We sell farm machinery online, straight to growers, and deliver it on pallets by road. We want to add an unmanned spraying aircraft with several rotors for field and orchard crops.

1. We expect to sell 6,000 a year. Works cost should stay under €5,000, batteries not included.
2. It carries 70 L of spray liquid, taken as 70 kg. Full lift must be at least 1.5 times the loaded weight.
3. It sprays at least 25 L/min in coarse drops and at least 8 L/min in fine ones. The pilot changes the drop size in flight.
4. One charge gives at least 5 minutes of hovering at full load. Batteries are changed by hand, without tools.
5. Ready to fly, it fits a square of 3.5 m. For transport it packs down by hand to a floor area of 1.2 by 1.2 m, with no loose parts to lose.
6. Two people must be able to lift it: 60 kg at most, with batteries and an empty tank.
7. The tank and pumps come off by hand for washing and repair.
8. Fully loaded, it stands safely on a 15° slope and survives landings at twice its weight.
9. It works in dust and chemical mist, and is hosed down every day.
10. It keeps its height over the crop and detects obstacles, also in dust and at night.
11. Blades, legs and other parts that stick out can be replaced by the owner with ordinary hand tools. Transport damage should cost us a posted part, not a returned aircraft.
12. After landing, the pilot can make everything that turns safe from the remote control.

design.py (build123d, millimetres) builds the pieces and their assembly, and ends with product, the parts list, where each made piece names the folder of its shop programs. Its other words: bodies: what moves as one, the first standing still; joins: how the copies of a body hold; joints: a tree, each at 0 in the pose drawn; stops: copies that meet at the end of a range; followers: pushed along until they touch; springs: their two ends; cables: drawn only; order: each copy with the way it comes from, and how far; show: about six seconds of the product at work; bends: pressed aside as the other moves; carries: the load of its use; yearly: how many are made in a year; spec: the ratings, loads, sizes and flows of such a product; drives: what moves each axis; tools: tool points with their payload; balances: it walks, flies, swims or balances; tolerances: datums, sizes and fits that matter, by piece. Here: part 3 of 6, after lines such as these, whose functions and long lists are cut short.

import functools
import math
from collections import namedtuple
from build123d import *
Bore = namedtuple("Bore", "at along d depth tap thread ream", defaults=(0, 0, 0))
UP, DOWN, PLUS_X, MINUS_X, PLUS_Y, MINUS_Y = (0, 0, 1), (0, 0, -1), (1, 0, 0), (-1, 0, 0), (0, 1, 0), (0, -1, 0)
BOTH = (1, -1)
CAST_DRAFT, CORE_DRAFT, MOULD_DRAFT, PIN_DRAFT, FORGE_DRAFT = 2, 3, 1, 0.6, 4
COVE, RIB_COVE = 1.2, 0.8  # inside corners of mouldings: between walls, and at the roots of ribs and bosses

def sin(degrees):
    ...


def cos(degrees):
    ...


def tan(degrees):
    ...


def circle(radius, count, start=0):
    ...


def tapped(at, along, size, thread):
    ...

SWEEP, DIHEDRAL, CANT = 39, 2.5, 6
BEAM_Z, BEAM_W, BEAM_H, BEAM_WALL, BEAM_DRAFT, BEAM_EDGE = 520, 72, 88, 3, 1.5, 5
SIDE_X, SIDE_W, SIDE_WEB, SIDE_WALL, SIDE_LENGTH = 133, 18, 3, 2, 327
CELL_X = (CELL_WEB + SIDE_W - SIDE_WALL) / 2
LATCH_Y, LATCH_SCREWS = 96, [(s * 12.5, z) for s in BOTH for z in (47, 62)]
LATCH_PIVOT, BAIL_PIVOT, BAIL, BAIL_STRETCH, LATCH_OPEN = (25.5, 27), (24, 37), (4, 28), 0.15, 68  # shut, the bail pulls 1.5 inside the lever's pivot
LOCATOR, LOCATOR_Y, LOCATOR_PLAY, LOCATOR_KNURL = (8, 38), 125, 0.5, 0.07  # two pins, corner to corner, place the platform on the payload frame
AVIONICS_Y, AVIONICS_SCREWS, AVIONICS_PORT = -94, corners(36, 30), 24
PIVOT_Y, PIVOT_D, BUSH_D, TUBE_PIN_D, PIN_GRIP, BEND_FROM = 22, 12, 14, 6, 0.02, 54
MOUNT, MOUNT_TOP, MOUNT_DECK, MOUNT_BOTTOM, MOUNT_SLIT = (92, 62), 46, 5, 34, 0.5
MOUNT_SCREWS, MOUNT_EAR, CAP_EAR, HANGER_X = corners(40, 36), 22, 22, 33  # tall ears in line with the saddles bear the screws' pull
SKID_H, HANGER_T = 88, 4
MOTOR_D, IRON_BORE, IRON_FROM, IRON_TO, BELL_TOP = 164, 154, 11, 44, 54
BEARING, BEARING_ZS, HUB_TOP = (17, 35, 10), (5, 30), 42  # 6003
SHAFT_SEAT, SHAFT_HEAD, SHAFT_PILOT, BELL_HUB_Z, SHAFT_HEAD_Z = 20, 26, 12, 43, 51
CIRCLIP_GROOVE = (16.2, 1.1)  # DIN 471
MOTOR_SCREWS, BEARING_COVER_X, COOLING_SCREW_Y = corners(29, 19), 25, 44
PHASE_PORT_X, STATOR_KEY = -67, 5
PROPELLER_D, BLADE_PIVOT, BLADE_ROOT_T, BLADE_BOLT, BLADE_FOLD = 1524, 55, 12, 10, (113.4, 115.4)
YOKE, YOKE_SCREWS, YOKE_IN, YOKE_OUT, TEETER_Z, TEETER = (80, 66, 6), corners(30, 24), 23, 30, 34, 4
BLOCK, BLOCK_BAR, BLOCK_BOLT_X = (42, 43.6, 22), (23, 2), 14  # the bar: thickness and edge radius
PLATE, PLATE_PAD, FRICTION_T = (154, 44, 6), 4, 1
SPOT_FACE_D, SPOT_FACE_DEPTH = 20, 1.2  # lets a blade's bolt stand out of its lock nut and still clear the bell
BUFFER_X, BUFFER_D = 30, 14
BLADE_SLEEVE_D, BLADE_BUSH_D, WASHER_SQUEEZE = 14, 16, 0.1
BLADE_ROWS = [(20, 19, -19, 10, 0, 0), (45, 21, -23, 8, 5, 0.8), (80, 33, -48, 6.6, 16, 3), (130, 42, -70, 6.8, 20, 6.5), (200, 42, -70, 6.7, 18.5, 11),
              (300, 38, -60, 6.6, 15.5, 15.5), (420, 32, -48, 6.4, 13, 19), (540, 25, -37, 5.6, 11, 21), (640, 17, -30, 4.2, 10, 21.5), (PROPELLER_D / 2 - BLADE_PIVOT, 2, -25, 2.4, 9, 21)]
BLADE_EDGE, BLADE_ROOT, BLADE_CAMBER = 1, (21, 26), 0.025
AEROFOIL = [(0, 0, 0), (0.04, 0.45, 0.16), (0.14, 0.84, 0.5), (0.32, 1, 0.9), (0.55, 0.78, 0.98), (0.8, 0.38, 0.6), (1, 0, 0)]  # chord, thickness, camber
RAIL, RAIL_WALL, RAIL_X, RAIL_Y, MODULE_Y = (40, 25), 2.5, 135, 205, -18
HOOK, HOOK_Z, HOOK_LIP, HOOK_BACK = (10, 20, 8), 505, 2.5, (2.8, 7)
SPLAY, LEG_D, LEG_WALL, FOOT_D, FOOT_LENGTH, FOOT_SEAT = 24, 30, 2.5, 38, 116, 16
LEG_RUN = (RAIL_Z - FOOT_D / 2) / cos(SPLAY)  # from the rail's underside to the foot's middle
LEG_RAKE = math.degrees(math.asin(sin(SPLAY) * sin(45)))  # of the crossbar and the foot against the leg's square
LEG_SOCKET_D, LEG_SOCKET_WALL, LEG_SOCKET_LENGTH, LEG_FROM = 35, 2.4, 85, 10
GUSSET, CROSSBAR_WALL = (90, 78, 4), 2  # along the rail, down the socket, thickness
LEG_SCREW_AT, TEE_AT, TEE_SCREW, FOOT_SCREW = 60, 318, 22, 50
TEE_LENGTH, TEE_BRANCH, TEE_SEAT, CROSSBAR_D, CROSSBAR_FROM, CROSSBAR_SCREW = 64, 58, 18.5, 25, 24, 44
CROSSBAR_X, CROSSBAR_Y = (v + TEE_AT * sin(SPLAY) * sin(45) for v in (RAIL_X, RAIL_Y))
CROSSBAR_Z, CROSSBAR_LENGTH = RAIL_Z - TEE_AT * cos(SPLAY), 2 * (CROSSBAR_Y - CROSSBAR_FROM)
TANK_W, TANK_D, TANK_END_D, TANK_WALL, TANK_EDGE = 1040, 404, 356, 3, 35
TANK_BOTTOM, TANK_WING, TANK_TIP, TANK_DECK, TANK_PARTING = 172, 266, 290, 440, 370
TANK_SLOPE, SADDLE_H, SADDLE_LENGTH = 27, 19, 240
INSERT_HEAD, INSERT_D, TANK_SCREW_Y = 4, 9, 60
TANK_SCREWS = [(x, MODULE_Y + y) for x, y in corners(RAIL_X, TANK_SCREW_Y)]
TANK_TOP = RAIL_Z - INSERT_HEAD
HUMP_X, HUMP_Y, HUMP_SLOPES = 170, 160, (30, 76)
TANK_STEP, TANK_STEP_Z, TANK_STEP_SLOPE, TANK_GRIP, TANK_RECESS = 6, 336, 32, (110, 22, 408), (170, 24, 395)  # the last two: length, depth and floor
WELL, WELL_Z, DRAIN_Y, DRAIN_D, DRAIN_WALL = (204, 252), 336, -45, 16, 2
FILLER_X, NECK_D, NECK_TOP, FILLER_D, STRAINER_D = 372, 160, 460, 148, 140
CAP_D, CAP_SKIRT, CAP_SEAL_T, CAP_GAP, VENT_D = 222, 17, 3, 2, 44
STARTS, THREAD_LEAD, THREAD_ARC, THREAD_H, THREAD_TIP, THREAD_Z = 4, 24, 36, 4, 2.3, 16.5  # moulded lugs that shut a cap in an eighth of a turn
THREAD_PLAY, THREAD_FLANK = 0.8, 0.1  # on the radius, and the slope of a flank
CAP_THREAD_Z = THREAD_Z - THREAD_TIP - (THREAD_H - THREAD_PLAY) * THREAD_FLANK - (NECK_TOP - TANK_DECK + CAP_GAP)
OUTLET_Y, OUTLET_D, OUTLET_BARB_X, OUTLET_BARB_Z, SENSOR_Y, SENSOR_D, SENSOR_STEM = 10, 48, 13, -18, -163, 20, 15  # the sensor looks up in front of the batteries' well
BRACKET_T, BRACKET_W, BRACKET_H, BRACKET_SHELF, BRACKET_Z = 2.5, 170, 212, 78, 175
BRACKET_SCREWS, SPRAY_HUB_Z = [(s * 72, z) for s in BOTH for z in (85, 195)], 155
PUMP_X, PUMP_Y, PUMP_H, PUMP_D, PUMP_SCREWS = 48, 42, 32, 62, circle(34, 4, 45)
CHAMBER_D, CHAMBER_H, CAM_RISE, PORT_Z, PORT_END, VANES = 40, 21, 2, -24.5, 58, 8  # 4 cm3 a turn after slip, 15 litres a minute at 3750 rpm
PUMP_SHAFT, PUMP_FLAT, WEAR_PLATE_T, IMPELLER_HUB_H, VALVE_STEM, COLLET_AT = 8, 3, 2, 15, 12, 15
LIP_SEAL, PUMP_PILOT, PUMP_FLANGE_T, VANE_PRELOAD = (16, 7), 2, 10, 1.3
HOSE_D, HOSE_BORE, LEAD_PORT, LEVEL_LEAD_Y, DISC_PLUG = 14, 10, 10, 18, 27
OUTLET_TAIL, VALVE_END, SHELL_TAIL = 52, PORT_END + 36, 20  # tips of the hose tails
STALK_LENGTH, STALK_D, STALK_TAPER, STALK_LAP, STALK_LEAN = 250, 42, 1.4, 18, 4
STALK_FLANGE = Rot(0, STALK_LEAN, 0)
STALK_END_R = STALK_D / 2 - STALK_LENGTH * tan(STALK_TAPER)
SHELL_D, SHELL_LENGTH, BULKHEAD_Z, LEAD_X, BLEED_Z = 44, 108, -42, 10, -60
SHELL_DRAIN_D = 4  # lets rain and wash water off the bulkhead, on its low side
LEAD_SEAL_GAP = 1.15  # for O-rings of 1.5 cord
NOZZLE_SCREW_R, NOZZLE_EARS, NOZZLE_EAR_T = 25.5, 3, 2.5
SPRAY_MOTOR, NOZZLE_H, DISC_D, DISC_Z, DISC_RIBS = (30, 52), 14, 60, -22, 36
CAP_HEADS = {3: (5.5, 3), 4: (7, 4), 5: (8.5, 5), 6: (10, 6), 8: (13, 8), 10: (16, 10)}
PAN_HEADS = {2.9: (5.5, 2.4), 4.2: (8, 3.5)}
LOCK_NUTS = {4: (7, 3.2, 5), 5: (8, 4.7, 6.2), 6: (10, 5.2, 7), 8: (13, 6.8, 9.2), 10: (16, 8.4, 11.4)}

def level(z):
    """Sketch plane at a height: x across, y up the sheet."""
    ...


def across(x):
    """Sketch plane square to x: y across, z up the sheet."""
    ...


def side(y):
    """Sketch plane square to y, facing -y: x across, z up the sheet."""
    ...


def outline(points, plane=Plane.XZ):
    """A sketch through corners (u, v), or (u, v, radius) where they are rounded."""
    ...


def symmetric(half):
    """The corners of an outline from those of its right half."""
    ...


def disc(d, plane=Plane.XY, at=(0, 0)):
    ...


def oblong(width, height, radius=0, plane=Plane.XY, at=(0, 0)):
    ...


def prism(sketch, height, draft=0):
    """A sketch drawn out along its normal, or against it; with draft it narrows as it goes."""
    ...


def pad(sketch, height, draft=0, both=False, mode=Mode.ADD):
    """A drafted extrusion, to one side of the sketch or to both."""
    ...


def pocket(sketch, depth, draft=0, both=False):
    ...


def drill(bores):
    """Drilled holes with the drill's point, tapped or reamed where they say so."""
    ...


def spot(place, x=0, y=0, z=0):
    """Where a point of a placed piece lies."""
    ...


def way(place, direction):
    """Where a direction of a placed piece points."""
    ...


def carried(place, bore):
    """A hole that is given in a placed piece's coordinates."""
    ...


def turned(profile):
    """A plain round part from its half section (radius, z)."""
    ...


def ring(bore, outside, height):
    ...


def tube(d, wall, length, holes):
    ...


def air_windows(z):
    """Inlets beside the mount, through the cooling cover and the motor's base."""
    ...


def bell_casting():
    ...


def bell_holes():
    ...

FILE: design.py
def make_motor_bell():
    spigot, seat = IRON_BORE / 2, SHAFT_SEAT / 2
    with BuildPart() as bell:
        add(bell_casting())
        split(bisect_by=level(BELL_TOP), keep=Keep.BOTTOM)
        revolve(outline([(0, 40), (seat, 40), (seat, SHAFT_HEAD_Z - 0.5), (seat + 0.5, SHAFT_HEAD_Z), (SHAFT_HEAD / 2 + 0.5, SHAFT_HEAD_Z), (SHAFT_HEAD / 2 + 0.5, 60), (0, 60)]), Axis.Z, mode=Mode.SUBTRACT)
        revolve(outline([(spigot - 0.5, IRON_TO - 3), (spigot - 0.02, IRON_TO - 2.5), (spigot - 0.02, IRON_TO), (90, IRON_TO), (90, IRON_TO - 3)]), Axis.Z, mode=Mode.SUBTRACT)
        drill(bell_holes())
    return bell.part


def shaft_profile():
    """Half section from the circlip's end up: journal, press seat, head, pilot for the yoke"""
    r, seat, head, pilot, shoulder = BEARING[0] / 2, SHAFT_SEAT / 2 + 0.02, SHAFT_HEAD / 2, SHAFT_PILOT / 2 - 0.02, BEARING_ZS[1] + BEARING[2]
    return [(r - 0.5, 1.5), (r, 2), (r, shoulder), (seat - 0.3, shoulder), (seat, shoulder + 1), (seat, SHAFT_HEAD_Z), (head, SHAFT_HEAD_Z), (head, BELL_TOP - 0.2),
            (pilot, BELL_TOP - 0.2), (pilot, BELL_TOP + 4.5), (pilot - 0.5, BELL_TOP + 5)]


def make_motor_shaft():
    profile = shaft_profile()
    with BuildPart() as shaft:
        revolve(outline([(0, profile[0][1]), *profile, (0, profile[-1][1])]), Axis.Z)
        root, width = CIRCLIP_GROOVE
        revolve(oblong(2, width, 0, Plane.XZ, (root / 2 + 1, BEARING_ZS[0] - width / 2)), Axis.Z, mode=Mode.SUBTRACT)
    return shaft.part


def make_bearing_spacer():
    return ring(31, BEARING[1] - 0.2, BEARING_ZS[1] - BEARING_ZS[0] - BEARING[2])


def bearing_cover_outline(more, z):
    x = BEARING_COVER_X + 5 + more
    return outline(symmetric([(9, -19.5 - more, 16), (x, -4 - more / 2, 4), (x, 4 + more / 2, 4), (9, 19.5 + more, 16)]), level(z))


def make_bearing_cover():
    """Its spigot holds the lower bearing's outer ring"""
    with BuildPart() as cover:
        pad(bearing_cover_outline(0, 0), -2, CORE_DRAFT)
        pad(disc(BEARING[1] - 0.3), BEARING_ZS[0], CAST_DRAFT)
        pocket(disc(30, level(BEARING_ZS[0])), -BEARING_ZS[0], 5)
        for s in BOTH:
            pocket(disc(3.7, Plane.XY, (s * BEARING_COVER_X, 0)), -2, 5)
    return cover.part


def make_cooling_cover():
    r = MOTOR_D / 2
    with BuildPart() as cover:
        revolve(outline([(0, -2), (r - 0.5, -2, 4), (r, IRON_FROM - 1.5), (r - 2, IRON_FROM - 1.5), (r - 2.4, 0, 2), (0, 0)]), Axis.Z)
        pocket(oblong(MOUNT[0] + 1, MOUNT[1], 5), -2, MOULD_DRAFT)
        pocket(oblong(19, 32, 4, at=(PHASE_PORT_X, 0)), -2, MOULD_DRAFT)
        for window in air_windows(0):
            pocket(window, -2, MOULD_DRAFT)
        with PolarLocations(68, 21, -150, 300, endpoint=True):
            pocket(oblong(14, 6, 2.5), -2, MOULD_DRAFT)
        for s in BOTH:
            pocket(disc(3.5, Plane.XY, (0, s * COOLING_SCREW_Y)), -2, MOULD_DRAFT)
    return cover.part


def yoke_forging():
    w, d, t = YOKE
    with BuildPart() as cheeks:
        for s in BOTH:
            pad(oblong(70, 14.5, 0, level(t), (0, s * (YOKE_IN + YOKE_OUT) / 2)), 50, CORE_DRAFT)
        extrude(outline(symmetric([(23, t), (15, TEETER_Z + 18, 16)]), side(50)), 100, mode=Mode.INTERSECT)
    with BuildPart() as yoke:
        pad(oblong(w, d + 4, 8, level(-1)), t + 2, FORGE_DRAFT)
        add(cheeks.part)
    return yoke.part


def yoke_holes():
    return [*(Bore((*at, 0), UP, 6.6, YOKE[2] + 1) for at in YOKE_SCREWS), Bore((0, 0, 0), UP, SHAFT_PILOT - 0.3, YOKE[2] + 2, ream=SHAFT_PILOT),
            *(Bore((s * BUFFER_X, 0, 0), UP, 6, YOKE[2] + 1) for s in BOTH), Bore((0, -YOKE_OUT, TEETER_Z), PLUS_Y, 7.8, 2 * YOKE_OUT + 2, ream=8.1)]


def make_yoke():
    with BuildPart() as yoke:
        add(yoke_forging())
        split(bisect_by=Plane.XY)
        pocket(oblong(100, 2 * YOKE_IN, 0, level(YOKE[2])), 60)
        for s in BOTH:
            pocket(oblong(100, 20, 0, level(YOKE[2]), (0, s * (YOKE_OUT + 10))), 60)
            pocket(oblong(20, 100, 0, level(YOKE[2]), (s * (YOKE_SCREWS[0][0] + 4), 0)), 60)
        drill(yoke_holes())
    return yoke.part


def teeter_block_section():
    return oblong(BLOCK[0], *BLOCK_BAR)


def make_teeter_block():
    """Both seats of the clamp plates are milled: their distance sets the squeeze of the blades' friction washers."""
    w, d, h = BLOCK
    with BuildPart() as block:
        extrude(Plane.XZ * teeter_block_section(), d / 2, both=True)
        split(bisect_by=level(h / 2), keep=Keep.BOTTOM)
        split(bisect_by=level(-h / 2))
        drill(teeter_block_holes())
    return block.part


def teeter_block_holes():
    return [Bore((0, -BLOCK[1] / 2, 0), PLUS_Y, BUSH_D - 0.3, BLOCK[1] + 2, ream=BUSH_D),
            *(Bore((s * BLOCK_BOLT_X, 0, BLOCK[2] / 2), DOWN, 6.2, BLOCK[2] + 1) for s in BOTH)]


def clamp_plate_forging():
    """The face toward the block is z = 0, with a raised seat for each blade below it."""
    w, d, t = PLATE
    with BuildPart() as plate:
        pad(oblong(w, d, d / 2 - 1, level(-1)), t + 2, FORGE_DRAFT)
        for s in BOTH:
            pad(disc(d - 2, level(-1), (s * BLADE_PIVOT, 0)), -PLATE_PAD, FORGE_DRAFT)
            for y in (-12, 12):  # the teeter buffer bears on the land between them
                pocket(oblong(20, 9, 4, level(t + 1), (s * 33, y)), -3, 10)
    return plate.part


def clamp_plate_holes():
    return [Bore((s * x, 0, PLATE[2]), DOWN, d, PLATE[2] + PLATE_PAD + 1) for s in BOTH for x, d in ((BLOCK_BOLT_X, 6.2), (BLADE_PIVOT, BLADE_BOLT + 0.2))]


def make_clamp_plate():
    with BuildPart() as plate:
        add(clamp_plate_forging())
        split(bisect_by=level(PLATE[2]), keep=Keep.BOTTOM)
        split(bisect_by=level(-PLATE_PAD))
        pocket(oblong(2 * BUFFER_X + BUFFER_D + 2, 60), -PLATE_PAD)
        for s in BOTH:
            pocket(disc(SPOT_FACE_D, level(PLATE[2]), (s * BLADE_PIVOT, 0)), -SPOT_FACE_DEPTH)
        drill(clamp_plate_holes())
    return plate.part


def make_teeter_sleeve():
    """Journal for the block's bushes, which the bolt clamps between the yoke's cheeks"""
    return ring(8.1, PIVOT_D - 0.04, 2 * YOKE_IN)


def make_blade_sleeve():
    """Journal for a blade's bush; the bolt squeezes the friction washers until the plates seat on it"""
    return ring(BLADE_BOLT + 0.2, BLADE_SLEEVE_D - 0.04, BLADE_ROOT_T + 2 * FRICTION_T - WASHER_SQUEEZE)


def make_teeter_buffer():
    """Rubber stud, squeezed 0.5 by the lower clamp plate"""
    top = TEETER_Z - BLOCK[2] / 2 - PLATE[2] - YOKE[2] + 0.5
    return turned([(0, -5), (2.5, -5), (3.1, -4), (3.1, 0), (BUFFER_D / 2, 0), (BUFFER_D / 2 - 1, top, 2), (0, top)])


def blade_line(row, face):
    """Points from leading to trailing edge: the back (1), the face (-1) or the camber line (0)."""
    x, lead, trail, thick, pitch, rise = row
    camber = (lead - trail) * BLADE_CAMBER * min(pitch / 7, 1)
    points = []
    for along, full, arch in AEROFOIL:
        y = lead + (trail - lead) * along
        points.append(Vector(x, y, rise + y * tan(pitch) + camber * arch + face * (BLADE_EDGE + (thick - BLADE_EDGE) * full) / 2))
    return points


def blade_section(row):
    back, face = blade_line(row, 1), blade_line(row, -1)
    steps = [a for a, _, _ in AEROFOIL]
    return Face(Wire([Edge.make_spline(back, parameters=steps), Edge.make_line(back[-1], face[-1]),
                      Edge.make_spline(face, parameters=steps), Edge.make_line(face[0], back[0])]))


@functools.cache
def blade_skin():
    return Solid.make_loft([blade_section(row).outer_wire() for row in BLADE_ROWS])


@functools.cache
def blade_moulding():
    half, (r, end) = BLADE_ROOT_T / 2, BLADE_ROOT
    with BuildPart() as grooves:  # ribbed underside of the shank
        for y, length in ((-12.6, 14), (-6.3, 40), (0, 58), (6.3, 62), (12.6, 62)):
            pad(oblong(length, 4, 1.9, level(-half - 1), (20.5 - abs(y) / 4 + length / 2, y)), 14, CAST_DRAFT)
        split(bisect_by=Plane((0, 0, -0.4), z_dir=(-0.07, -0.11, 1)), keep=Keep.BOTTOM)
    with BuildPart() as blade:
        add(blade_skin())
        pad(outline([(end, -r, 3), (end, r, 3), (-r, r, r - 1), (-r, -r, r - 1)], Plane.XY), half, CAST_DRAFT, both=True)
        for s in BOTH:
            pocket(disc(BLADE_BUSH_D - 0.6, level(s * half)), -s * half, PIN_DRAFT)
            with PolarLocations(15, 10):  # coring
                pocket(outline([(-2.5, -2.4, 1), (2.5, -3.9, 1.5), (2.5, 3.9, 1.5), (-2.5, 2.4, 1)], level(s * half)), -s * (half - 1.5), CAST_DRAFT)
            for y in (-17.5, 17.5):
                pocket(oblong(12, 2.6, 1.2, level(s * half), (17, y)), -s * (half - 1.5), CAST_DRAFT)
        add(grooves.part, mode=Mode.SUBTRACT)
    return blade.part


def blade_holes():
    return [Bore((0, 0, BLADE_ROOT_T / 2), DOWN, BLADE_BUSH_D - 0.25, BLADE_ROOT_T + 2, ream=BLADE_BUSH_D)]


@functools.cache
def make_blade_ccw():
    with BuildPart() as blade:
        add(blade_moulding())
        drill(blade_holes())
    return blade.part


def make_blade_cw():
    with BuildPart() as blade:
        add(make_blade_ccw())
        mirror(about=Plane.XZ, mode=Mode.REPLACE)
    return blade.part


# ---------------------------------------------------------------- payload frame and landing gear


def rail(half, holes):
    """Box tube along x, mitred at both ends; its long side is +y."""
    w, h = RAIL
    with BuildPart() as part:
        with BuildSketch(Plane.YZ):
            RectangleRounded(w, h, RAIL_WALL + 0.5)
            RectangleRounded(w - 2 * RAIL_WALL, h - 2 * RAIL_WALL, 0.5, mode=Mode.SUBTRACT)
        extrude(amount=half + w, both=True)
        for s in BOTH:
            split(bisect_by=Plane((s * half, 0, 0), z_dir=(-s, 1, 0)))
        drill(holes)
    return part.part


def side_rail_holes():
    """The tank screws bear on the lower wall and are reached through the upper one."""
    return [Bore((s * TANK_SCREW_Y, 0, t * RAIL[1] / 2), (0, 0, -t), d, RAIL_WALL + 1) for s in BOTH for t, d in ((1, 11), (-1, 5.5))]


def locating_holes():
    """Reamed in one jig after welding; a rail has the place for either side."""
    return [Bore((t * MODULE_Y - LOCATOR_Y, SIDE_X + CELL_X - RAIL_X, RAIL[1] / 2), DOWN, LOCATOR[0] - 0.2, RAIL[1] + 2, ream=LOCATOR[0] - PIN_GRIP) for t in BOTH]


def end_rail_holes():
    return [Bore((0, 0, -RAIL[1] / 2), UP, 4, RAIL_WALL + 1)]  # drain


def make_side_rail():
    return rail(RAIL_Y, [*side_rail_holes(), *locating_holes()])


def make_end_rail():
    return rail(RAIL_X, end_rail_holes())


def hook_section():
    """Keeper with a lip that the latch's bail cannot slip over"""
    x, z = HOOK[0] / 2, HOOK[2] / 2
    back = [(-x, -z - HOOK_BACK[1], 0.5), (HOOK_BACK[0] - x, -z - HOOK_BACK[1], 0.5), (HOOK_BACK[0] - x, -z, 1.5)]
    return outline([*back, (x - HOOK_LIP, -z, 1.2), (x - HOOK_LIP, -z - HOOK_LIP, 1), (x, -z - HOOK_LIP, 1), (x, z, 3), (-x, z)], Plane.XY)


def make_latch_hook():
    with BuildPart() as hook:
        extrude(Plane.XZ * hook_section(), HOOK[1] / 2, both=True)
    return hook.part


def cross_hole(x, d):
    return Bore((x, -d / 2, 0), PLUS_Y, 4.3, d + 1)


def make_leg_socket():
    """Along x from the rail's underside, where it is cut to the splay."""
    with BuildPart() as socket:
        with BuildSketch(across(-LEG_D)):
            Circle(LEG_SOCKET_D / 2)
            Circle(LEG_SOCKET_D / 2 - LEG_SOCKET_WALL, mode=Mode.SUBTRACT)
        extrude(amount=LEG_SOCKET_LENGTH + LEG_D)
        split(bisect_by=Plane((0, 0, 0), z_dir=(cos(SPLAY), 0, -sin(SPLAY))))
        drill([cross_hole(LEG_SCREW_AT, LEG_SOCKET_D)])
    return socket.part


def gusset_outline():
    """x runs inward under the end rail and y down, from the top of the leg's axis."""
    (reach, down, t), r = GUSSET, LEG_SOCKET_D / 2
    top = t / 2 * tan(SPLAY) * sin(45)
    upper, lower = (r / cos(LEG_RAKE) - y * tan(LEG_RAKE) for y in (top, down))
    return [(upper, top), (reach, top), (reach, 6, 3), (lower + 6, down + 2, 3), (lower, down)]


def make_leg_gusset():
    """Leads the leg's sideways bending past the socket's butt weld into the end rail."""
    with BuildPart() as gusset:
        extrude(outline(gusset_outline(), Plane.XY), GUSSET[2])
    return gusset.part


def leg_holes():
    """One hole for the socket; those of tee and foot are drilled both ways, so that a leg fits any corner."""
    turn = math.degrees(math.atan(1 / cos(SPLAY)))
    lower = [(cross_hole(x - LEG_FROM, LEG_D), Rot(s * turn, 0, 0)) for x in (TEE_AT - TEE_SCREW, LEG_RUN - FOOT_SCREW) for s in BOTH]
    return [cross_hole(LEG_SCREW_AT - LEG_FROM, LEG_D), *(carried(twist, hole) for hole, twist in lower)]


def make_leg():
    return tube(LEG_D, LEG_WALL, LEG_RUN - FOOT_SEAT - LEG_FROM, leg_holes())


def crossbar_holes():
    end = CROSSBAR_SCREW - CROSSBAR_FROM
    return [cross_hole(x, CROSSBAR_D) for x in (end, CROSSBAR_LENGTH - end)]


def make_crossbar():
    return tube(CROSSBAR_D, CROSSBAR_WALL, CROSSBAR_LENGTH, crossbar_holes())


def raked():
    """From a fitting on the leg (z up the leg) to the level line through it (x toward the other leg)."""
    return Rot(0, -LEG_RAKE, 0)


@functools.cache
def make_tee_left():
    """Half of the shell that two screws draw onto leg and crossbar; its open side faces -y."""
    gap, screws = side(0.3), [(0, TEE_SCREW), spot(raked(), CROSSBAR_SCREW)[::2]]
    with BuildPart() as branch:
        extrude(disc(CROSSBAR_D + 6, Plane.YZ), TEE_BRANCH + 1)
        pad(oblong(2 * TEE_BRANCH, 50, 0, gap), -20, CAST_DRAFT, mode=Mode.INTERSECT)
    with BuildPart() as tee:
        extrude(disc(LEG_D + 6), TEE_LENGTH, both=True)
        pad(oblong(50, TEE_LENGTH, 0, gap), -20, CAST_DRAFT, mode=Mode.INTERSECT)
        add(branch.part.moved(raked()))
        for at in screws:
            pad(disc(10.5, side(8), at), 8 - TEE_SEAT, CORE_DRAFT)
            pocket(disc(4.4, side(TEE_SEAT), at), TEE_SEAT, -MOULD_DRAFT)
        pocket(disc(LEG_D), TEE_LENGTH, both=True)
        pocket(disc(CROSSBAR_D, Plane.YZ).moved(raked()), TEE_BRANCH + 2)
    return tee.part


def make_tee_right():
    with BuildPart() as tee:
        add(make_tee_left())
        mirror(about=Plane.XZ, mode=Mode.REPLACE)
    return tee.part


def foot_moulding():
    r, half = FOOT_D / 2, FOOT_LENGTH / 2
    with BuildPart() as foot:
        revolve(outline(symmetric([(half, 0), (half, r, r - 4)])).moved(raked()), Axis((0, 0, 0), way(raked(), PLUS_X)))
        pad(disc(FOOT_D - 0.6), FOOT_SCREW + 14, PIN_DRAFT)
        pocket(disc(LEG_D - 0.6, level(FOOT_SEAT)), FOOT_SCREW)
        for x in (-36, -12, 12, 36):  # cored from below
            pocket(oblong(17, 16, 4, level(x * tan(LEG_RAKE) - 30), (x, 0)), 38, MOULD_DRAFT)
    return foot.part


def foot_holes():
    return [Bore((0, -FOOT_D / 2, FOOT_SCREW), PLUS_Y, 4.3, FOOT_D + 1)]


def make_foot():
    with BuildPart() as foot:
        add(foot_moulding())
        drill(foot_holes())
    return foot.part


def saddle_section():
    """Rubber strip that clips over a crossbar and bears the tank's sloping floor"""
    with BuildSketch() as section:
        add(outline(symmetric([(15, -5, 1), (18, SADDLE_H, 2)]), Plane.XY))
        Circle(CROSSBAR_D / 2, mode=Mode.SUBTRACT)
        with Locations((11.5, 13), (-11.5, 13)):
            Circle(2.5, mode=Mode.SUBTRACT)
    return section.face()


def make_tank_saddle():
    with BuildPart() as saddle:
        extrude(Plane.XZ * saddle_section(), SADDLE_LENGTH / 2, both=True)
    return saddle.part


def make_payload_latch():
    """Base of the over-centre draw latch, with the lever's pin between two cheeks; x points out from the side beam's web."""
    x, z = LATCH_PIVOT
    with BuildPart() as base:
        extrude(oblong(36, 46, 4, Plane.YZ, (0, 45)), 2)
        for s in BOTH:
            extrude(outline([(1, z - 4.5), (x + 4.5, z - 4.5, 4), (x + 4.5, z + 3, 3), (1, z + 11)], side(s * 8.2)), 1, both=True)
        extrude(disc(4, Plane.XZ, LATCH_PIVOT), 9, both=True)
        for at in LATCH_SCREWS:
            pocket(disc(5.5, Plane.YZ, at), 2)
    return base.part


def make_latch_lever():
    """Its foot rests on the base when it is shut."""
    x, z = LATCH_PIVOT
    with BuildPart() as lever:
        extrude(outline([(x + 4, z - 4, 3.5), (x + 4, z + 14, 20), (x - 7, z + 37, 12), (x - 3, z + 47, 1), (x - 6, z + 48, 1), (x - 11, z + 38, 12), (x - 8, z + 29), (2, z + 29), (2, z + 26),
                         (x - 7, z + 26), (x - 6, z - 4, 4)]), 7, both=True)
        for at in (LATCH_PIVOT, BAIL_PIVOT):
            pocket(disc(BAIL[0] + 0.1, Plane.XZ, at), 8, both=True)
    return lever.part


def make_latch_bail():
    """Drawn as far as it stretches when the lever passes centre"""
    (wire, width), (x, top) = BAIL, BAIL_PIVOT
    low = HOOK_Z - HOOK[2] / 2 - BEAM_Z - wire / 2 - BAIL_STRETCH
    with BuildPart() as bail:
        sweep(disc(wire, Plane.XZ, BAIL_PIVOT), oblong(width, top - low, 3.5, across(x), (0, (top + low) / 2)).outer_wire())
    return bail.part


def make_locating_pin():
    """The shank's straight knurl bites into both walls of the rail; it is drawn plain"""
    (d, length), shank = LOCATOR, (LOCATOR[0] + LOCATOR_KNURL) / 2
    return turned([(0, 0), (d / 2 - 0.5, 0), (shank, 0.8), (shank, RAIL[1]), (d / 2, RAIL[1]), (d / 2, length - 8), (1.5, length), (0, length)])

# ---------------------------------------------------------------- tank


@functools.cache
def tank_body(inset):
    """The closed tank as it leaves the mould, or the room inside it; the origin is on the floor under it."""
    bed_x, bed_z = CROSSBAR_X - SADDLE_H * sin(TANK_SLOPE), CROSSBAR_Z + SADDLE_H * cos(TANK_SLOPE)
    sump, wing = (bed_x + (z - bed_z) / tan(TANK_SLOPE) for z in (TANK_BOTTOM, TANK_WING))
    front = outline(symmetric([(sump, TANK_BOTTOM, 80), (wing, TANK_WING, 150), (TANK_W / 2 + 20, TANK_TIP), (TANK_W / 2 + 20, TANK_DECK)]), side(TANK_D))
    flank = [(230, TANK_D / 2, 600), (TANK_W / 2, TANK_END_D / 2, 180)]
    plan = outline(symmetric([(x, MODULE_Y + s * y, r) for s in BOTH for x, y, r in flank[::s]]), Plane.XY)
    with BuildPart() as hump:
        for half, slope, plane, mode in zip((HUMP_X, HUMP_Y), HUMP_SLOPES, (side(400), across(-400)), (Mode.ADD, Mode.INTERSECT)):
            edge = half - inset * tan(slope / 2)
            extrude(outline(symmetric([(edge + 70 / tan(slope), TANK_TOP - inset - 70), (edge, TANK_TOP - inset)]), plane), 800, mode=mode)
        fillet([e for e in hump.edges() if e.center().Z > TANK_TOP - 60], 24 - inset)
    with BuildPart() as hollows:  # a grip at each wing's end and a recess under the nose
        for (length, depth, floor), edge, turn in ((TANK_GRIP, TANK_W / 2, 0), (TANK_GRIP, TANK_W / 2, 180), (TANK_RECESS, TANK_D / 2, -90)):
            seat = oblong(2 * (depth + inset), length + 2 * inset, 16 + inset, level(floor - inset), (edge, 0))
            hollow = prism(seat.moved(Pos(0, MODULE_Y) * Rot(0, 0, turn)), TANK_DECK + 10 - floor, -CORE_DRAFT)
            add(hollow.fillet(8 + inset, hollow.edges().group_by(Axis.Z)[0]))
    with BuildPart() as step:  # the wings are drawn in below their waist
        drawn_in = [(230, TANK_D / 2 + 2, 600), (TANK_W / 2 - TANK_STEP, TANK_END_D / 2 - 1.5 * TANK_STEP, 170)]
        waist = outline(symmetric([(x, MODULE_Y + s * y, r) for s in BOTH for x, y, r in drawn_in[::s]]), level(TANK_STEP_Z - TANK_STEP + inset * tan(TANK_STEP_SLOPE / 2)))
        waist = Face(waist.outer_wire().offset_2d(-inset)) if inset else waist
        extrude(oblong(2 * TANK_W, 2 * TANK_D), TANK_STEP_Z + 2 * TANK_STEP)
        pocket(waist, -TANK_STEP_Z)
        pocket(Face(waist.outer_wire().offset_2d(4 * TANK_STEP * tan(TANK_STEP_SLOPE))).moved(Pos(0, 0, 4 * TANK_STEP)), -4 * TANK_STEP - 1, TANK_STEP_SLOPE)
    with BuildPart() as body:
        extrude(Face(plan.outer_wire().offset_2d(-inset)) if inset else plan, TANK_TOP, dir=UP)
        extrude(Face(front.outer_wire().offset_2d(-inset)) if inset else front, 2 * TANK_D, dir=MINUS_Y, mode=Mode.INTERSECT)
        fillet(body.edges() - body.edges().filter_by(Axis.Z) - body.edges().filter_by(Axis.Y).filter_by(lambda e: e.length > 100), TANK_EDGE - inset)
        add(hollows.part, mode=Mode.SUBTRACT)
        fillet(body.edges(Select.NEW), 6 - inset)
        add(step.part, mode=Mode.SUBTRACT)
        add(hump.part)
        fillet(body.edges(Select.NEW).sort_by(Axis.Y)[0], 8 + inset)
        pocket(oblong(WELL[0] + 6 + 2 * inset, WELL[1] + 6 + 2 * inset, 20 + inset, level(TANK_TOP)), WELL_Z - inset - TANK_TOP, MOULD_DRAFT)
        in_well = [e for e in body.edges() if abs(e.center().X) < WELL[0] / 2 + 10 and abs(e.center().Y) < WELL[1] / 2 + 10]
        fillet([e for e in in_well if abs(e.center().Z - WELL_Z + inset) < 0.1], 8 + inset)
        fillet(body.faces().sort_by(Axis.Z)[-1].inner_wires()[0].edges(), 8 - inset)
    return body.part


def tank_holes():
    return [*(Bore((*at, TANK_TOP), DOWN, INSERT_D, TANK_WALL + 2) for at in TANK_SCREWS),
            *(Bore((x, MODULE_Y + TANK_D / 2, BRACKET_Z + z), MINUS_Y, INSERT_D, TANK_WALL + 2) for x, z in BRACKET_SCREWS),
            *(Bore((0, DRAIN_Y, z), inward, DRAIN_D, TANK_WALL + 2) for z, inward in ((WELL_Z, DOWN), (TANK_BOTTOM, UP))),
            Bore((0, SENSOR_Y, TANK_BOTTOM), UP, SENSOR_D, TANK_WALL + 2)]


def make_tank():
    with BuildPart() as tank:
        add(tank_body(0))
        add(tank_body(TANK_WALL), mode=Mode.SUBTRACT)
        for s in BOTH:
            pocket(disc(FILLER_D, level(TANK_DECK), (s * FILLER_X, MODULE_Y)), -2 * TANK_WALL)
        pocket(disc(OUTLET_D, level(TANK_BOTTOM), (0, OUTLET_Y)), 2 * TANK_WALL)
        drill(tank_holes())
    return tank.part


def make_well_drain():
    """Pipe through the tank that lets wash water out of the batteries' well"""
    return ring(DRAIN_D - 2 * DRAIN_WALL, DRAIN_D, WELL_Z - TANK_BOTTOM + 2 * DRAIN_WALL)


def make_tank_insert():
    """Closed-end rivet nut with a sealing head, which lies above z = 0."""
    return turned([(0, -11), (INSERT_D / 2, -11), (INSERT_D / 2, 0), (9, 0), (9, INSERT_HEAD), (2.5, INSERT_HEAD), (2.5, -9), (0, -9)])


def each_start(shape):
    return [shape.rotate(Axis.Z, n * 360 / STARTS) for n in range(STARTS)]


def thread_lugs(root, tip, z):
    """A short length of each start of the filler's thread."""
    thin = THREAD_TIP / 2
    thick = thin + abs(tip - root) * THREAD_FLANK
    section = outline([(root, z - thick), (tip, z - thin), (tip, z + thin), (root, z + thick)]).outer_wire()
    angles = [THREAD_ARC * n / 6 for n in range(-3, 4)]
    return each_start(Solid.make_loft([section.moved(Pos(0, 0, THREAD_LEAD * a / 360) * Rot(0, 0, a)) for a in angles]))


def thread_windows(root, tip, start, z):
    """Slots through which the mould reaches the working flank of each lug, in place of an unscrewing core"""
    depth = z - start + math.copysign(3, z - start)
    run = math.copysign(depth, tip - root)
    section = [(root, start), (tip + run * tan(CORE_DRAFT), start), (tip, start + depth), (root + run * tan(PIN_DRAFT), start + depth)]
    sector = outline([(0, 0), *((NECK_D, s * NECK_D * tan(THREAD_ARC / 2 + 1)) for s in BOTH)], level(start))
    slot = (Solid.revolve(outline(section).rotate(Axis.Z, -THREAD_ARC), 2 * THREAD_ARC, Axis.Z) & prism(sector, depth, CORE_DRAFT)).solid()
    flank = Plane((0, 0, z), z_dir=(0, -THREAD_LEAD, math.pi * (root + tip)))
    return each_start(slot.split(flank, Keep.TOP if start > z else Keep.BOTTOM))


def neck_windows():
    return thread_windows(NECK_D / 2 - 0.5, NECK_D / 2 + THREAD_H + 0.3, 0, THREAD_Z)


def cap_windows():
    return thread_windows(NECK_D / 2 + THREAD_H + THREAD_PLAY + 0.5, NECK_D / 2 + THREAD_PLAY - 0.2, 3, CAP_THREAD_Z)


def make_filler_neck():
    """Collar that is spin-welded into the tank's deck, with a ledge for the strainer"""
    r, bore, ledge, top = NECK_D / 2, FILLER_D / 2, STRAINER_D / 2, NECK_TOP - TANK_DECK
    section = [(ledge + 0.2, -3), (bore - 0.4, -3), (bore - 0.3, 0), (r + 15, 0), (r + 14.9, 3, 1), (r + 0.3, 3), (r, top - 1), (r - 1, top), (bore + 1.7, top, 0.5), (bore + 1.5, 3), (ledge, 3)]
    with BuildPart() as neck:
        revolve(outline(section), Axis.Z)
        add(neck_windows(), mode=Mode.SUBTRACT)
        add(thread_lugs(r - 1, r + THREAD_H, THREAD_Z))
    return neck.part


def make_filler_cap():
    """Dished lid with a raised, lobed rim; its sealing face is z = 0."""
    r, skirt, lip, vent = CAP_D / 2 - 3, NECK_D / 2 + THREAD_H + THREAD_PLAY, STRAINER_D / 2 + 0.3, VENT_D / 2
    section = [(2, 0), (lip - 2, 0), (lip - 1.8, -4), (lip - 0.1, -4), (lip, 0), (skirt, 0), (skirt + 0.2, -CAP_SKIRT), (skirt + 2.9, -CAP_SKIRT), (skirt + 3.1, 0),
               (r - 12, 0, 3), (r - 10, 7), (r - 3.2, 7), (r - 2.6, -8), (r, -8),
               (r - 0.6, 10, 2), (r - 12.4, 10, 2), (r - 14.4, 3, 2), (vent, 3), (vent - 0.1, 13), (vent - 2.3, 13), (vent - 2.6, 3), (2.1, 3)]
    with BuildPart() as cap:
        revolve(outline(section), Axis.Z)
        with PolarLocations(0, 12):
            pad(oblong(4.5, 16, 2, level(-8), (r + 0.2, 0)), 15, CAST_DRAFT)
        add(cap_windows(), mode=Mode.SUBTRACT)
        add(thread_lugs(skirt + 1, NECK_D / 2 + THREAD_PLAY, CAP_THREAD_Z))
        with Locations(*circle(7, 4)):
            pocket(disc(3.5, level(3)), -3, MOULD_DRAFT)
    return cap.part


def make_vent_knob():
    r = VENT_D / 2
    section = [(r + 0.12, 0), (r + 3, 0), (r + 2.5, 15, 2), (13, 15, 1), (12, 27, 3), (4.1, 27), (4, 24.5), (9.6, 24.5, 1), (10.6, 12.5, 2), (r, 12.5)]
    with BuildPart() as knob:
        revolve(outline(section), Axis.Z)
        with PolarLocations(0, 6):
            pad(oblong(5, 4, 1.5, at=(r + 3.5, 0)), 12, CAST_DRAFT)
    return knob.part


def make_vent_valve():
    return turned([(0, -2), (11, -0.8), (11, 0), (2, 0), (2, 3), (2.8, 3.4), (1.5, 7), (0, 7)])


def make_cap_seal():
    """Closed-cell foam, stretched over the cap's lip and squeezed by a third"""
    return ring(STRAINER_D, NECK_D, CAP_SEAL_T)


def make_strainer():
    r = STRAINER_D / 2
    return turned([(0, -80), (r - 14, -80), (r - 0.5, 0), (r + 3.5, 0), (r + 3.5, 16), (r + 2.5, 16), (r + 2.5, 1.2), (r - 1.3, 1.2), (r - 14.8, -79), (0, -79)])


def barb(start, end):
    """Half section (along, radius) of a hose tail, from its root to its tip."""
    s, r = math.copysign(1, end - start), HOSE_BORE / 2 + 0.5
    return [(start, 0), (start, r), (end - 14 * s, r), (end - 13.6 * s, r + 0.7), (end - 7 * s, r), (end - 6.6 * s, r + 0.7), (end, r - 0.2), (end, 0)]


def make_tank_outlet():
    """Bowl welded under the sump, with a hose tail for each pump"""
    r = OUTLET_D / 2
    with BuildPart() as outlet:
        revolve(outline([(0, -30), (r + 2.6, -30, 4), (r + 3.4, OUTLET_BARB_Z), (r + 3, 0), (r - 0.3, 0), (r - 0.4, 2.5), (0, 2.5)]), Axis.Z)
        for s in BOTH:
            at = (s * OUTLET_BARB_X, 0, OUTLET_BARB_Z)
            revolve(outline(barb(0, OUTLET_TAIL), Plane.YZ).moved(Pos(*at)), Axis(at, PLUS_Y))
            pocket(disc(8.4, side(OUTLET_TAIL), at[::2]), 42, PIN_DRAFT)
        pocket(disc(OUTLET_D - 3.4, level(2.5)), -29.5, PIN_DRAFT)
    return outlet.part


def make_sensor_bush():
    """Top-hat grommet; the sensor's stem squeezes it by a sixth and locks its bead behind the floor"""
    bore, r, t = SENSOR_STEM / 2 - 0.5, SENSOR_D / 2, TANK_WALL
    return turned([(bore, -3), (r + 4, -3), (r + 4, 0), (r, 0), (r, t), (r + 0.4, t), (r - 0.5, t + 2), (bore, t + 2)])


def make_level_sensor():
    """Ultrasonic sensor whose barbed stem spreads a rubber bush in the tank's floor."""
    r = SENSOR_STEM / 2
    return turned([(0, -18), (19, -18, 3), (19, -3), (r, -3), (r, TANK_WALL + 2), (r + 0.4, TANK_WALL + 2), (r - 1, 10), (0, 10)])


# ---------------------------------------------------------------- pumps


def pump_shelf_holes():
    return [(LEAD_PORT, 0, LEVEL_LEAD_Y), *((d, s * PUMP_X + x, PUMP_Y + y) for s in BOTH for d, x, y in ((LIP_SEAL[0] + 0.5, 0, 0), *((4.5, *at) for at in PUMP_SCREWS)))]


def pump_wall_holes():
    return [*((5.5, *at) for at in BRACKET_SCREWS), *((4.5, x, SPRAY_HUB_Z + z) for x, z in AVIONICS_SCREWS), *((44, x, 48) for x in (-52, 0, 52))]


def make_pump_bracket():
    """Plate on the tank's back, with a shelf for both pumps"""
    t = BRACKET_T
    with BuildPart() as bracket:
        extrude(outline([(0, BRACKET_H), (0, 0, 2 * t), (BRACKET_SHELF, 0), (BRACKET_SHELF, t), (t, t, t), (t, BRACKET_H)], Plane.YZ), BRACKET_W / 2, both=True)
        fillet(bracket.edges().filter_by(Axis.Y).group_by(Axis.Z)[-1] + bracket.edges().filter_by(Axis.Z).group_by(Axis.Y)[-1], 8)
        for d, *at in pump_shelf_holes():
            pocket(disc(d, Plane.XY, at), t)
        for d, *at in pump_wall_holes():
            pocket(disc(d, Plane.XZ, at), -t)
    return bracket.part


def chamber_section(more):
    """Round about the shaft, and narrowed by a cam from the outlet to the inlet. The cam's ramps lie across the ports, so a shut cell keeps its size"""
    r, cam = CHAMBER_D / 2, CHAMBER_D / 2 - CAM_RISE
    wedge = math.degrees(math.acos(cam / r)) / 2  # slope of a ramp
    apex = (cam + more) / sin(wedge)
    with BuildSketch(level(-PUMP_H)) as section:
        add(outline([(-apex, 0, cam + more), *((CHAMBER_D, s * (apex + CHAMBER_D) * tan(wedge)) for s in BOTH)], Plane.XY))
        Circle(r + more, mode=Mode.INTERSECT)
        fillet([v for v in section.vertices() if v.X > 0 and abs(v.Y) > cam], 4 + more)
    return section.sketch.face()


def pump_chamber():
    return prism(chamber_section(0.15), CHAMBER_H, MOULD_DRAFT)


def make_pump_body():
    """Chamber open below, seal pocket above, a hose tail at the inlet and a push-fit stem at the outlet"""
    roof, r = CHAMBER_H - PUMP_H, VALVE_STEM / 2
    stem = [(24, 0), (24, r - 0.5), (PORT_END - COLLET_AT, r - 0.5), (PORT_END - COLLET_AT + 0.2, r), (PORT_END - 1.5, r), (PORT_END, r - 0.7), (PORT_END, 0)]
    with BuildPart() as coring:
        pad(disc(PUMP_D - 5), 4 - PUMP_H, PIN_DRAFT)
        pocket(chamber_section(3), CHAMBER_H + 3, MOULD_DRAFT)
        pocket(disc(22, level(roof)), -roof, MOULD_DRAFT)
        pocket(outline(symmetric([(6.6, -PUMP_H), (6.2, PORT_Z + 6.3, 6)])), PUMP_D, both=True)
        fillet(coring.edges().filter_by(lambda e: e.bounding_box().max.Z < -1), COVE)
    with BuildPart() as body:
        for sketch in (disc(PUMP_D, level(PORT_Z)), *(disc(11, level(PORT_Z), at) for at in PUMP_SCREWS)):
            pad(sketch, -PORT_Z, MOULD_DRAFT)
            pad(sketch, -PUMP_H - PORT_Z, MOULD_DRAFT)
        add(coring.part, mode=Mode.SUBTRACT)
        for s, port in zip(BOTH, (stem, barb(-24, -PORT_END))):
            revolve(outline(port, Plane.YZ).moved(Pos(0, 0, PORT_Z)), Axis((0, 0, PORT_Z), PLUS_Y))
            pocket(disc(8.4, side(s * PORT_END), (0, PORT_Z)), s * (PORT_END - 14), PIN_DRAFT)
        fillet(body.edges().filter_by(lambda e: abs((e @ 0.5).X) < r and abs(abs((e @ 0.5).Y) - PUMP_D / 2) < 1 and abs((e @ 0.5).Z - PORT_Z) < r), COVE)
        add(pump_chamber(), mode=Mode.SUBTRACT)
        fillet(body.edges(Select.LAST).group_by(Axis.Z)[-1], RIB_COVE)  # small enough for the rubber vanes to follow
        groove = outline([(22, -PUMP_H), (22.05, 1.6 - PUMP_H, 0.3), (24.65, 1.6 - PUMP_H, 0.3), (24.7, -PUMP_H)])  # for an O-ring 44 x 2
        revolve(groove, Axis.Z, mode=Mode.SUBTRACT)
        pocket(disc(LIP_SEAL[0], level(-PUMP_PILOT)), PUMP_PILOT, -MOULD_DRAFT)  # for the motor's pilot
        pocket(disc(LIP_SEAL[0], level(-PUMP_PILOT)), -LIP_SEAL[1])  # for a lip seal 8 x 16 x 7
        pocket(disc(PUMP_SHAFT + 1, level(-LIP_SEAL[1])), -5, MOULD_DRAFT)
        with Locations(*PUMP_SCREWS):
            pocket(disc(5.1), -PUMP_H, PIN_DRAFT)
    return body.part


def make_impeller():
    """Rubber wheel whose swept vanes fold against the chamber's cam; they are drawn unbent"""
    tip = CHAMBER_D / 2 + VANE_PRELOAD
    with BuildPart() as impeller:
        with BuildSketch():
            Circle(11)
            with PolarLocations(0, VANES):
                add(outline([(10, 2.6), (15.4, 0.9, 8), (tip * cos(16), -tip * sin(16), 1.2), (tip * cos(26), -tip * sin(26), 1), (14.5, -3.1, 8), (10, -2.2)], Plane.XY))
        extrude(amount=CHAMBER_H + 0.2)  # its ends seal on roof and wear plate
        pocket(splined(-0.3), IMPELLER_HUB_H + 0.2)
        pocket(flatted(PUMP_SHAFT - 0.4, PUMP_FLAT - 0.2, 0), CHAMBER_H + 0.2)
    return impeller.part


def splined(more=0):
    with BuildSketch() as section:
        Circle((12.4 + more) / 2)
        with PolarLocations(6, VANES):
            Circle((3 + more) / 2)
    return section.face()


def make_impeller_hub():
    """Slides onto the shaft's flat, and turns the rubber by its splines"""
    with BuildPart() as hub:
        extrude(splined(), IMPELLER_HUB_H)
        pocket(flatted(PUMP_SHAFT + 0.1, PUMP_FLAT + 0.05, 0), IMPELLER_HUB_H)
    return hub.part


def flatted(d, flat, z):
    """Section of a shaft with a flat, or of the hole that it drives."""
    return (disc(d, level(z)) - oblong(d, d, 0, level(z), (flat + d / 2, 0))).face()


def make_wear_plate():
    with BuildPart() as plate:
        extrude(oblong(PUMP_D + 2, PUMP_D + 2, 7), WEAR_PLATE_T)
        with Locations(*PUMP_SCREWS):
            Hole(2.25)
    return plate.part


def pump_motor_threads():
    return [tapped((*at, 0), UP, 4, PUMP_FLANGE_T) for at in PUMP_SCREWS]


def make_pump_motor():
    with BuildPart() as motor:
        extrude(oblong(PUMP_D, PUMP_D, 6), PUMP_FLANGE_T)
        extrude(disc(LIP_SEAL[0] - 0.04), 0.2 - BRACKET_T - PUMP_PILOT)
        chamfer(motor.edges().group_by(Axis.Z)[0], 0.4)
        revolve(outline([(0, 7), (26, 7), (26, 44), (28, 44), (28, 60, 3), (0, 60)]), Axis.Z)
        extrude(disc(12, level(60)), 8)
        pocket(disc(PUMP_SHAFT + 0.1), 40, both=True)
        drill(pump_motor_threads())
    return motor.part


def make_pump_shaft():
    with BuildPart() as shaft:
        extrude(disc(PUMP_SHAFT, level(CHAMBER_H - PUMP_H)), 52)
        extrude(flatted(PUMP_SHAFT, PUMP_FLAT, 1 - PUMP_H), CHAMBER_H)
    return shaft.part


def make_disc_plug():
    """Mated in-line connector on an atomiser's lead, which is parted when the platform is lifted off"""
    return turned([(2, -DISC_PLUG), (3.5, -DISC_PLUG), (5.5, -12), (5.5, -6), (7, -6), (7, 6), (5.5, 6), (5.5, 12), (3.5, DISC_PLUG), (2, DISC_PLUG)])


def make_check_valve():
    """Along z: push-fit socket with its own O-ring and a collet that catches behind the stem's shoulder, valve, hose tail."""
    r, catch = VALVE_STEM / 2 + 0.05, 20 - COLLET_AT - 0.1
    return turned([(r + 0.5, 0), (10, 0), (10, 34), *(p[::-1] for p in barb(36, 56)[1:-1]), (4, 56), (4, 20), (r, 20), (r, catch), (r - 0.5, catch)])


def make_hose_end():
    """The length of hose that lies on a tail, from the tail's tip at z = 0."""
    r = HOSE_BORE / 2 + 0.45
    return turned([(r, -16), (HOSE_D / 2 + 0.5, -16), (HOSE_D / 2 + 0.5, -4), (HOSE_D / 2, 0), (r, 0)])


def make_hose_clamp():
    with BuildPart() as clamp:
        extrude(disc(HOSE_D + 1.6), 7)
        extrude(oblong(5, 6, 1, at=(0, HOSE_D / 2)), 7)
        pocket(disc(HOSE_D + 0.4), 7)
    return clamp.part


# ---------------------------------------------------------------- atomisers


def stalk_flange():
    return outline(symmetric([(12, -25, 20), (HANGER_X + 8, -7, 6), (HANGER_X + 8, 7, 6), (12, 25, 20)]), Plane.XY)


def stalk_moulding():
    """Tapered tube that leans outward from its flange."""
    with BuildPart() as stalk:
        pad(stalk_flange().moved(STALK_FLANGE), -HANGER_T, STALK_LEAN + MOULD_DRAFT)
        for d, mode in ((STALK_D, Mode.ADD), (STALK_D - 6, Mode.SUBTRACT)):
            pad(disc(d + 2 * HANGER_T * tan(STALK_TAPER), level(HANGER_T)), -STALK_LENGTH - HANGER_T, STALK_TAPER, mode=mode)
        split(bisect_by=Plane(STALK_FLANGE), keep=Keep.BOTTOM)
        for s in BOTH:
            pad(oblong(6, 4.4, 1, level(-STALK_LENGTH), (0, s * (STALK_END_R - 3.6))), STALK_LAP - 2, MOULD_DRAFT)  # boss for the atomiser's screw
            pocket(disc(6.2, Plane(STALK_FLANGE), (s * HANGER_X, 0)), -HANGER_T, STALK_LEAN + MOULD_DRAFT)
    return stalk.part


def stalk_holes():
    return [Bore((0, s * (STALK_END_R + 1), STALK_LAP / 2 - STALK_LENGTH), (0, -s, 0), 2.4, 8) for s in BOTH]


def make_stalk():
    with BuildPart() as stalk:
        add(stalk_moulding())
        drill(stalk_holes())
    return stalk.part


def nozzle_ear(z):
    """The nozzle is screwed on, so that the passage can be cleaned and the motor changed"""
    return outline([(-4.8, -3.2), (3.2, -3.2, 3), (3.2, 3.2, 3), (-4.8, 3.2)], level(z))


def atomiser_shell_moulding():
    """Socket for the stalk above a bulkhead, with a hose tail that stands out of it for the clamp's pliers; the liquid runs down round the motor's sleeve."""
    r, mouth = SHELL_D / 2, STALK_D / 2 - (STALK_LENGTH - STALK_LAP) * tan(STALK_TAPER)
    floor = mouth + 0.2 + BULKHEAD_Z * tan(STALK_TAPER)
    section = [(mouth + 0.2, 0), (mouth + 2.2, 0), (mouth + 2.8, -28), (r - 3, BULKHEAD_Z - 2, 8), (r - 1, BULKHEAD_Z - 10, 10), (r, 5 - SHELL_LENGTH), (r + 0.9, 3 - SHELL_LENGTH), (r + 1, -SHELL_LENGTH),
               (r - 3, -SHELL_LENGTH), (r - 4, BULKHEAD_Z - 11), (r - 7, BULKHEAD_Z - 3, COVE), (4.4, BULKHEAD_Z - 3), (3.8, SHELL_TAIL), (5.5, SHELL_TAIL), (6.1, BULKHEAD_Z, RIB_COVE), (floor, BULKHEAD_Z, COVE)]
    with BuildPart() as shell:
        revolve(outline(section), Axis.Z)
        for angle in (60, 180, 300):  # ribs that hold the motor down
            pad(oblong(9.6, 2, 0, level(BULKHEAD_Z - 2), (13.8, 0)).rotate(Axis.Z, angle), SPRAY_MOTOR[1] - SHELL_LENGTH - BULKHEAD_Z + 2, MOULD_DRAFT)
        pocket(disc(6.04, level(BULKHEAD_Z - 3), (LEAD_X, 0)), 3, PIN_DRAFT)
        with PolarLocations(NOZZLE_SCREW_R, NOZZLE_EARS):
            pad(nozzle_ear(-SHELL_LENGTH), 10, MOULD_DRAFT)
            pocket(disc(2.4, level(-SHELL_LENGTH)), 8.2, PIN_DRAFT)
        pocket(disc(SHELL_D - 2, level(-SHELL_LENGTH)), LEAD_SEAL_GAP, CORE_DRAFT)  # for an O-ring 38 x 1.5
    return shell.part


def atomiser_shell_holes():
    return [*(Bore((0, s * (STALK_END_R + 4), -STALK_LAP / 2), (0, -s, 0), 3.2, 5) for s in BOTH), Bore((SHELL_D / 2, 0, BLEED_Z), MINUS_X, 5.8, 6, ream=6),
            Bore((SHELL_D / 2, 0, BULKHEAD_Z + SHELL_DRAIN_D / 2), MINUS_X, SHELL_DRAIN_D, 8)]


def make_atomiser_shell():
    with BuildPart() as shell:
        add(atomiser_shell_moulding())
        drill(atomiser_shell_holes())
    return shell.part


def make_bleed_valve():
    with BuildPart() as valve:
        revolve(outline([(0, -5.5), (2.6, -5.5), (3.4, -3.6), (3.04, -3.6), (3.04, 0), (5, 0), (5, 10), (6.5, 10), (6.5, 18, 1), (0, 18)]), Axis.Z)
        with Locations(*circle(7, 8)):
            pocket(disc(2.5, level(10)), 8)
    return valve.part


def make_nozzle():
    """Funnel that leads the liquid onto the disc's middle; three ribs carry the motor."""
    r = SHELL_D / 2
    section = [(r - 3.1, 0), (r - 3.2, 3), (r - 5, 3), (r - 5.2, -3), (9, -9), (8.8, -NOZZLE_H), (11.5, -NOZZLE_H), (12, -11), (r - 0.2, -4, 1), (r, 0)]
    with BuildPart() as nozzle:
        revolve(outline(section), Axis.Z)
        for angle in (60, 180, 300):
            extrude(outline([(10, 0), (r - 4, 0), (r - 4, -4), (9.8, -10)]).rotate(Axis.Z, angle), 1, both=True)
        with PolarLocations(NOZZLE_SCREW_R, NOZZLE_EARS):
            pad(nozzle_ear(0), -NOZZLE_EAR_T, MOULD_DRAFT)
            pocket(disc(3.3), -NOZZLE_EAR_T, MOULD_DRAFT)
    return nozzle.part


def make_spray_motor():
    """Sleeved motor with the shaft's isolating tube below and a lead tube above"""
    d, h = SPRAY_MOTOR
    with BuildPart() as motor:
        revolve(outline([(3.05, -NOZZLE_H), (6, -NOZZLE_H), (6, 0), (d / 2, 0, 1), (d / 2, h, 1), (0, h), (0, h - 8), (3.05, h - 8)]), Axis.Z)
        extrude(disc(6, level(h), (LEAD_X, 0)), SHELL_LENGTH + BULKHEAD_Z - h + 4)
        extrude(disc(9, level(h - 1), (LEAD_X, 0)), SHELL_LENGTH + BULKHEAD_Z - 3 - LEAD_SEAL_GAP - h + 1)
    return motor.part


def make_spray_shaft():
    with BuildPart() as shaft:
        extrude(disc(6, level(DISC_Z + 6)), SPRAY_MOTOR[1] - 15 - DISC_Z)
        extrude(flatted(6, 2, DISC_Z + 0.5), 6)
        extrude(disc(4, level(DISC_Z - 7)), 8)
    return shaft.part


def make_spray_disc():
    r = DISC_D / 2
    with BuildPart() as spinner:
        revolve(outline([(0, 0), (r, 0), (r - 0.1, 2), (6.5, 2, 1), (6, 6), (0, 6)]), Axis.Z)
        with BuildSketch(level(2)):
            with PolarLocations(r - 8, DISC_RIBS):
                Rectangle(15, 1)
        extrude(amount=2)
        pocket(flatted(6.1, 2.05, 0), 6)
    return spinner.part


# ---------------------------------------------------------------- standard parts


def make_screw(d, length, heads=CAP_HEADS):
    head, high = heads[d]
    crown = 0.1 * d if heads is CAP_HEADS else 0.6 * high
    point = (0.4 * d, 0.8 * d) if heads is PAN_HEADS else (0.12 * d, 0.12 * d)
    with BuildPart() as screw:
        revolve(outline([(0, -length), (d / 2 - point[0], -length), (d / 2, point[1] - length), (d / 2, 0), (head / 2, 0), (head / 2, high - crown), (head / 2 - crown, high), (0, high)]), Axis.Z)
        with BuildSketch(level(high)):
            RegularPolygon(0.24 * head, 6)
        extrude(amount=-0.55 * high, mode=Mode.SUBTRACT)
    return screw.part


def make_set_screw(d, length):
    with BuildPart() as screw:
        revolve(outline([(0, -length), (d / 2 - 0.6, -length), (d / 2, 0.6 - length), (d / 2, 0), (0, 0)]), Axis.Z)
        with BuildSketch():
            RegularPolygon(d / 4, 6, major_radius=False)
        extrude(amount=-d / 2, mode=Mode.SUBTRACT)
    return screw.part


def make_nut(d, sizes=LOCK_NUTS):
    flats, hexagon, high = sizes[d]
    with BuildPart() as nut:
        with BuildSketch():
            RegularPolygon(flats / 2, 6, major_radius=False)
        extrude(amount=hexagon)
        extrude(disc(0.9 * flats), high)
        Hole(d / 2)
    return nut.part


def make_dowel(d, length):
    return turned([(0, 0), (0.4 * d, 0), (d / 2, 0.1 * d), (d / 2, length - 0.1 * d), (0.4 * d, length), (0, length)])


def make_bearing_ring(size, outer):
    bore, outside, width = size
    between = bore + 0.32 * (outside - bore)
    return ring(between + 0.1, outside, width) if outer else ring(bore, between, width)


def make_circlip():
    with BuildPart() as clip:
        add(ring(CIRCLIP_GROOVE[0], 21, 1))
        pocket(oblong(6, 3, at=(9, 0)), 1)
    return clip.part


def make_o_ring(bore, cord):
    with BuildPart() as seal:
        Torus((bore + cord) / 2, cord / 2)
    return seal.part


# ---------------------------------------------------------------- where the pieces go

FLIP, ABOUT, ALONG_X, ALONG_Y = Rot(180, 0, 0), Rot(0, 0, 180), Plane.YZ.location, Rot(-90, 0, 0)


def within(frames, *places):
    """Each of the places in each of the frames."""
    return [frame * place for frame in frames for place in places]


def heads(points, z=0, turn=Location()):
    return [Pos(x, y, z) * turn for x, y in points]


def heading(sx, sy):
    """Direction of an arm, seen from above."""
    return sy * (90 - sx * (90 - SWEEP))
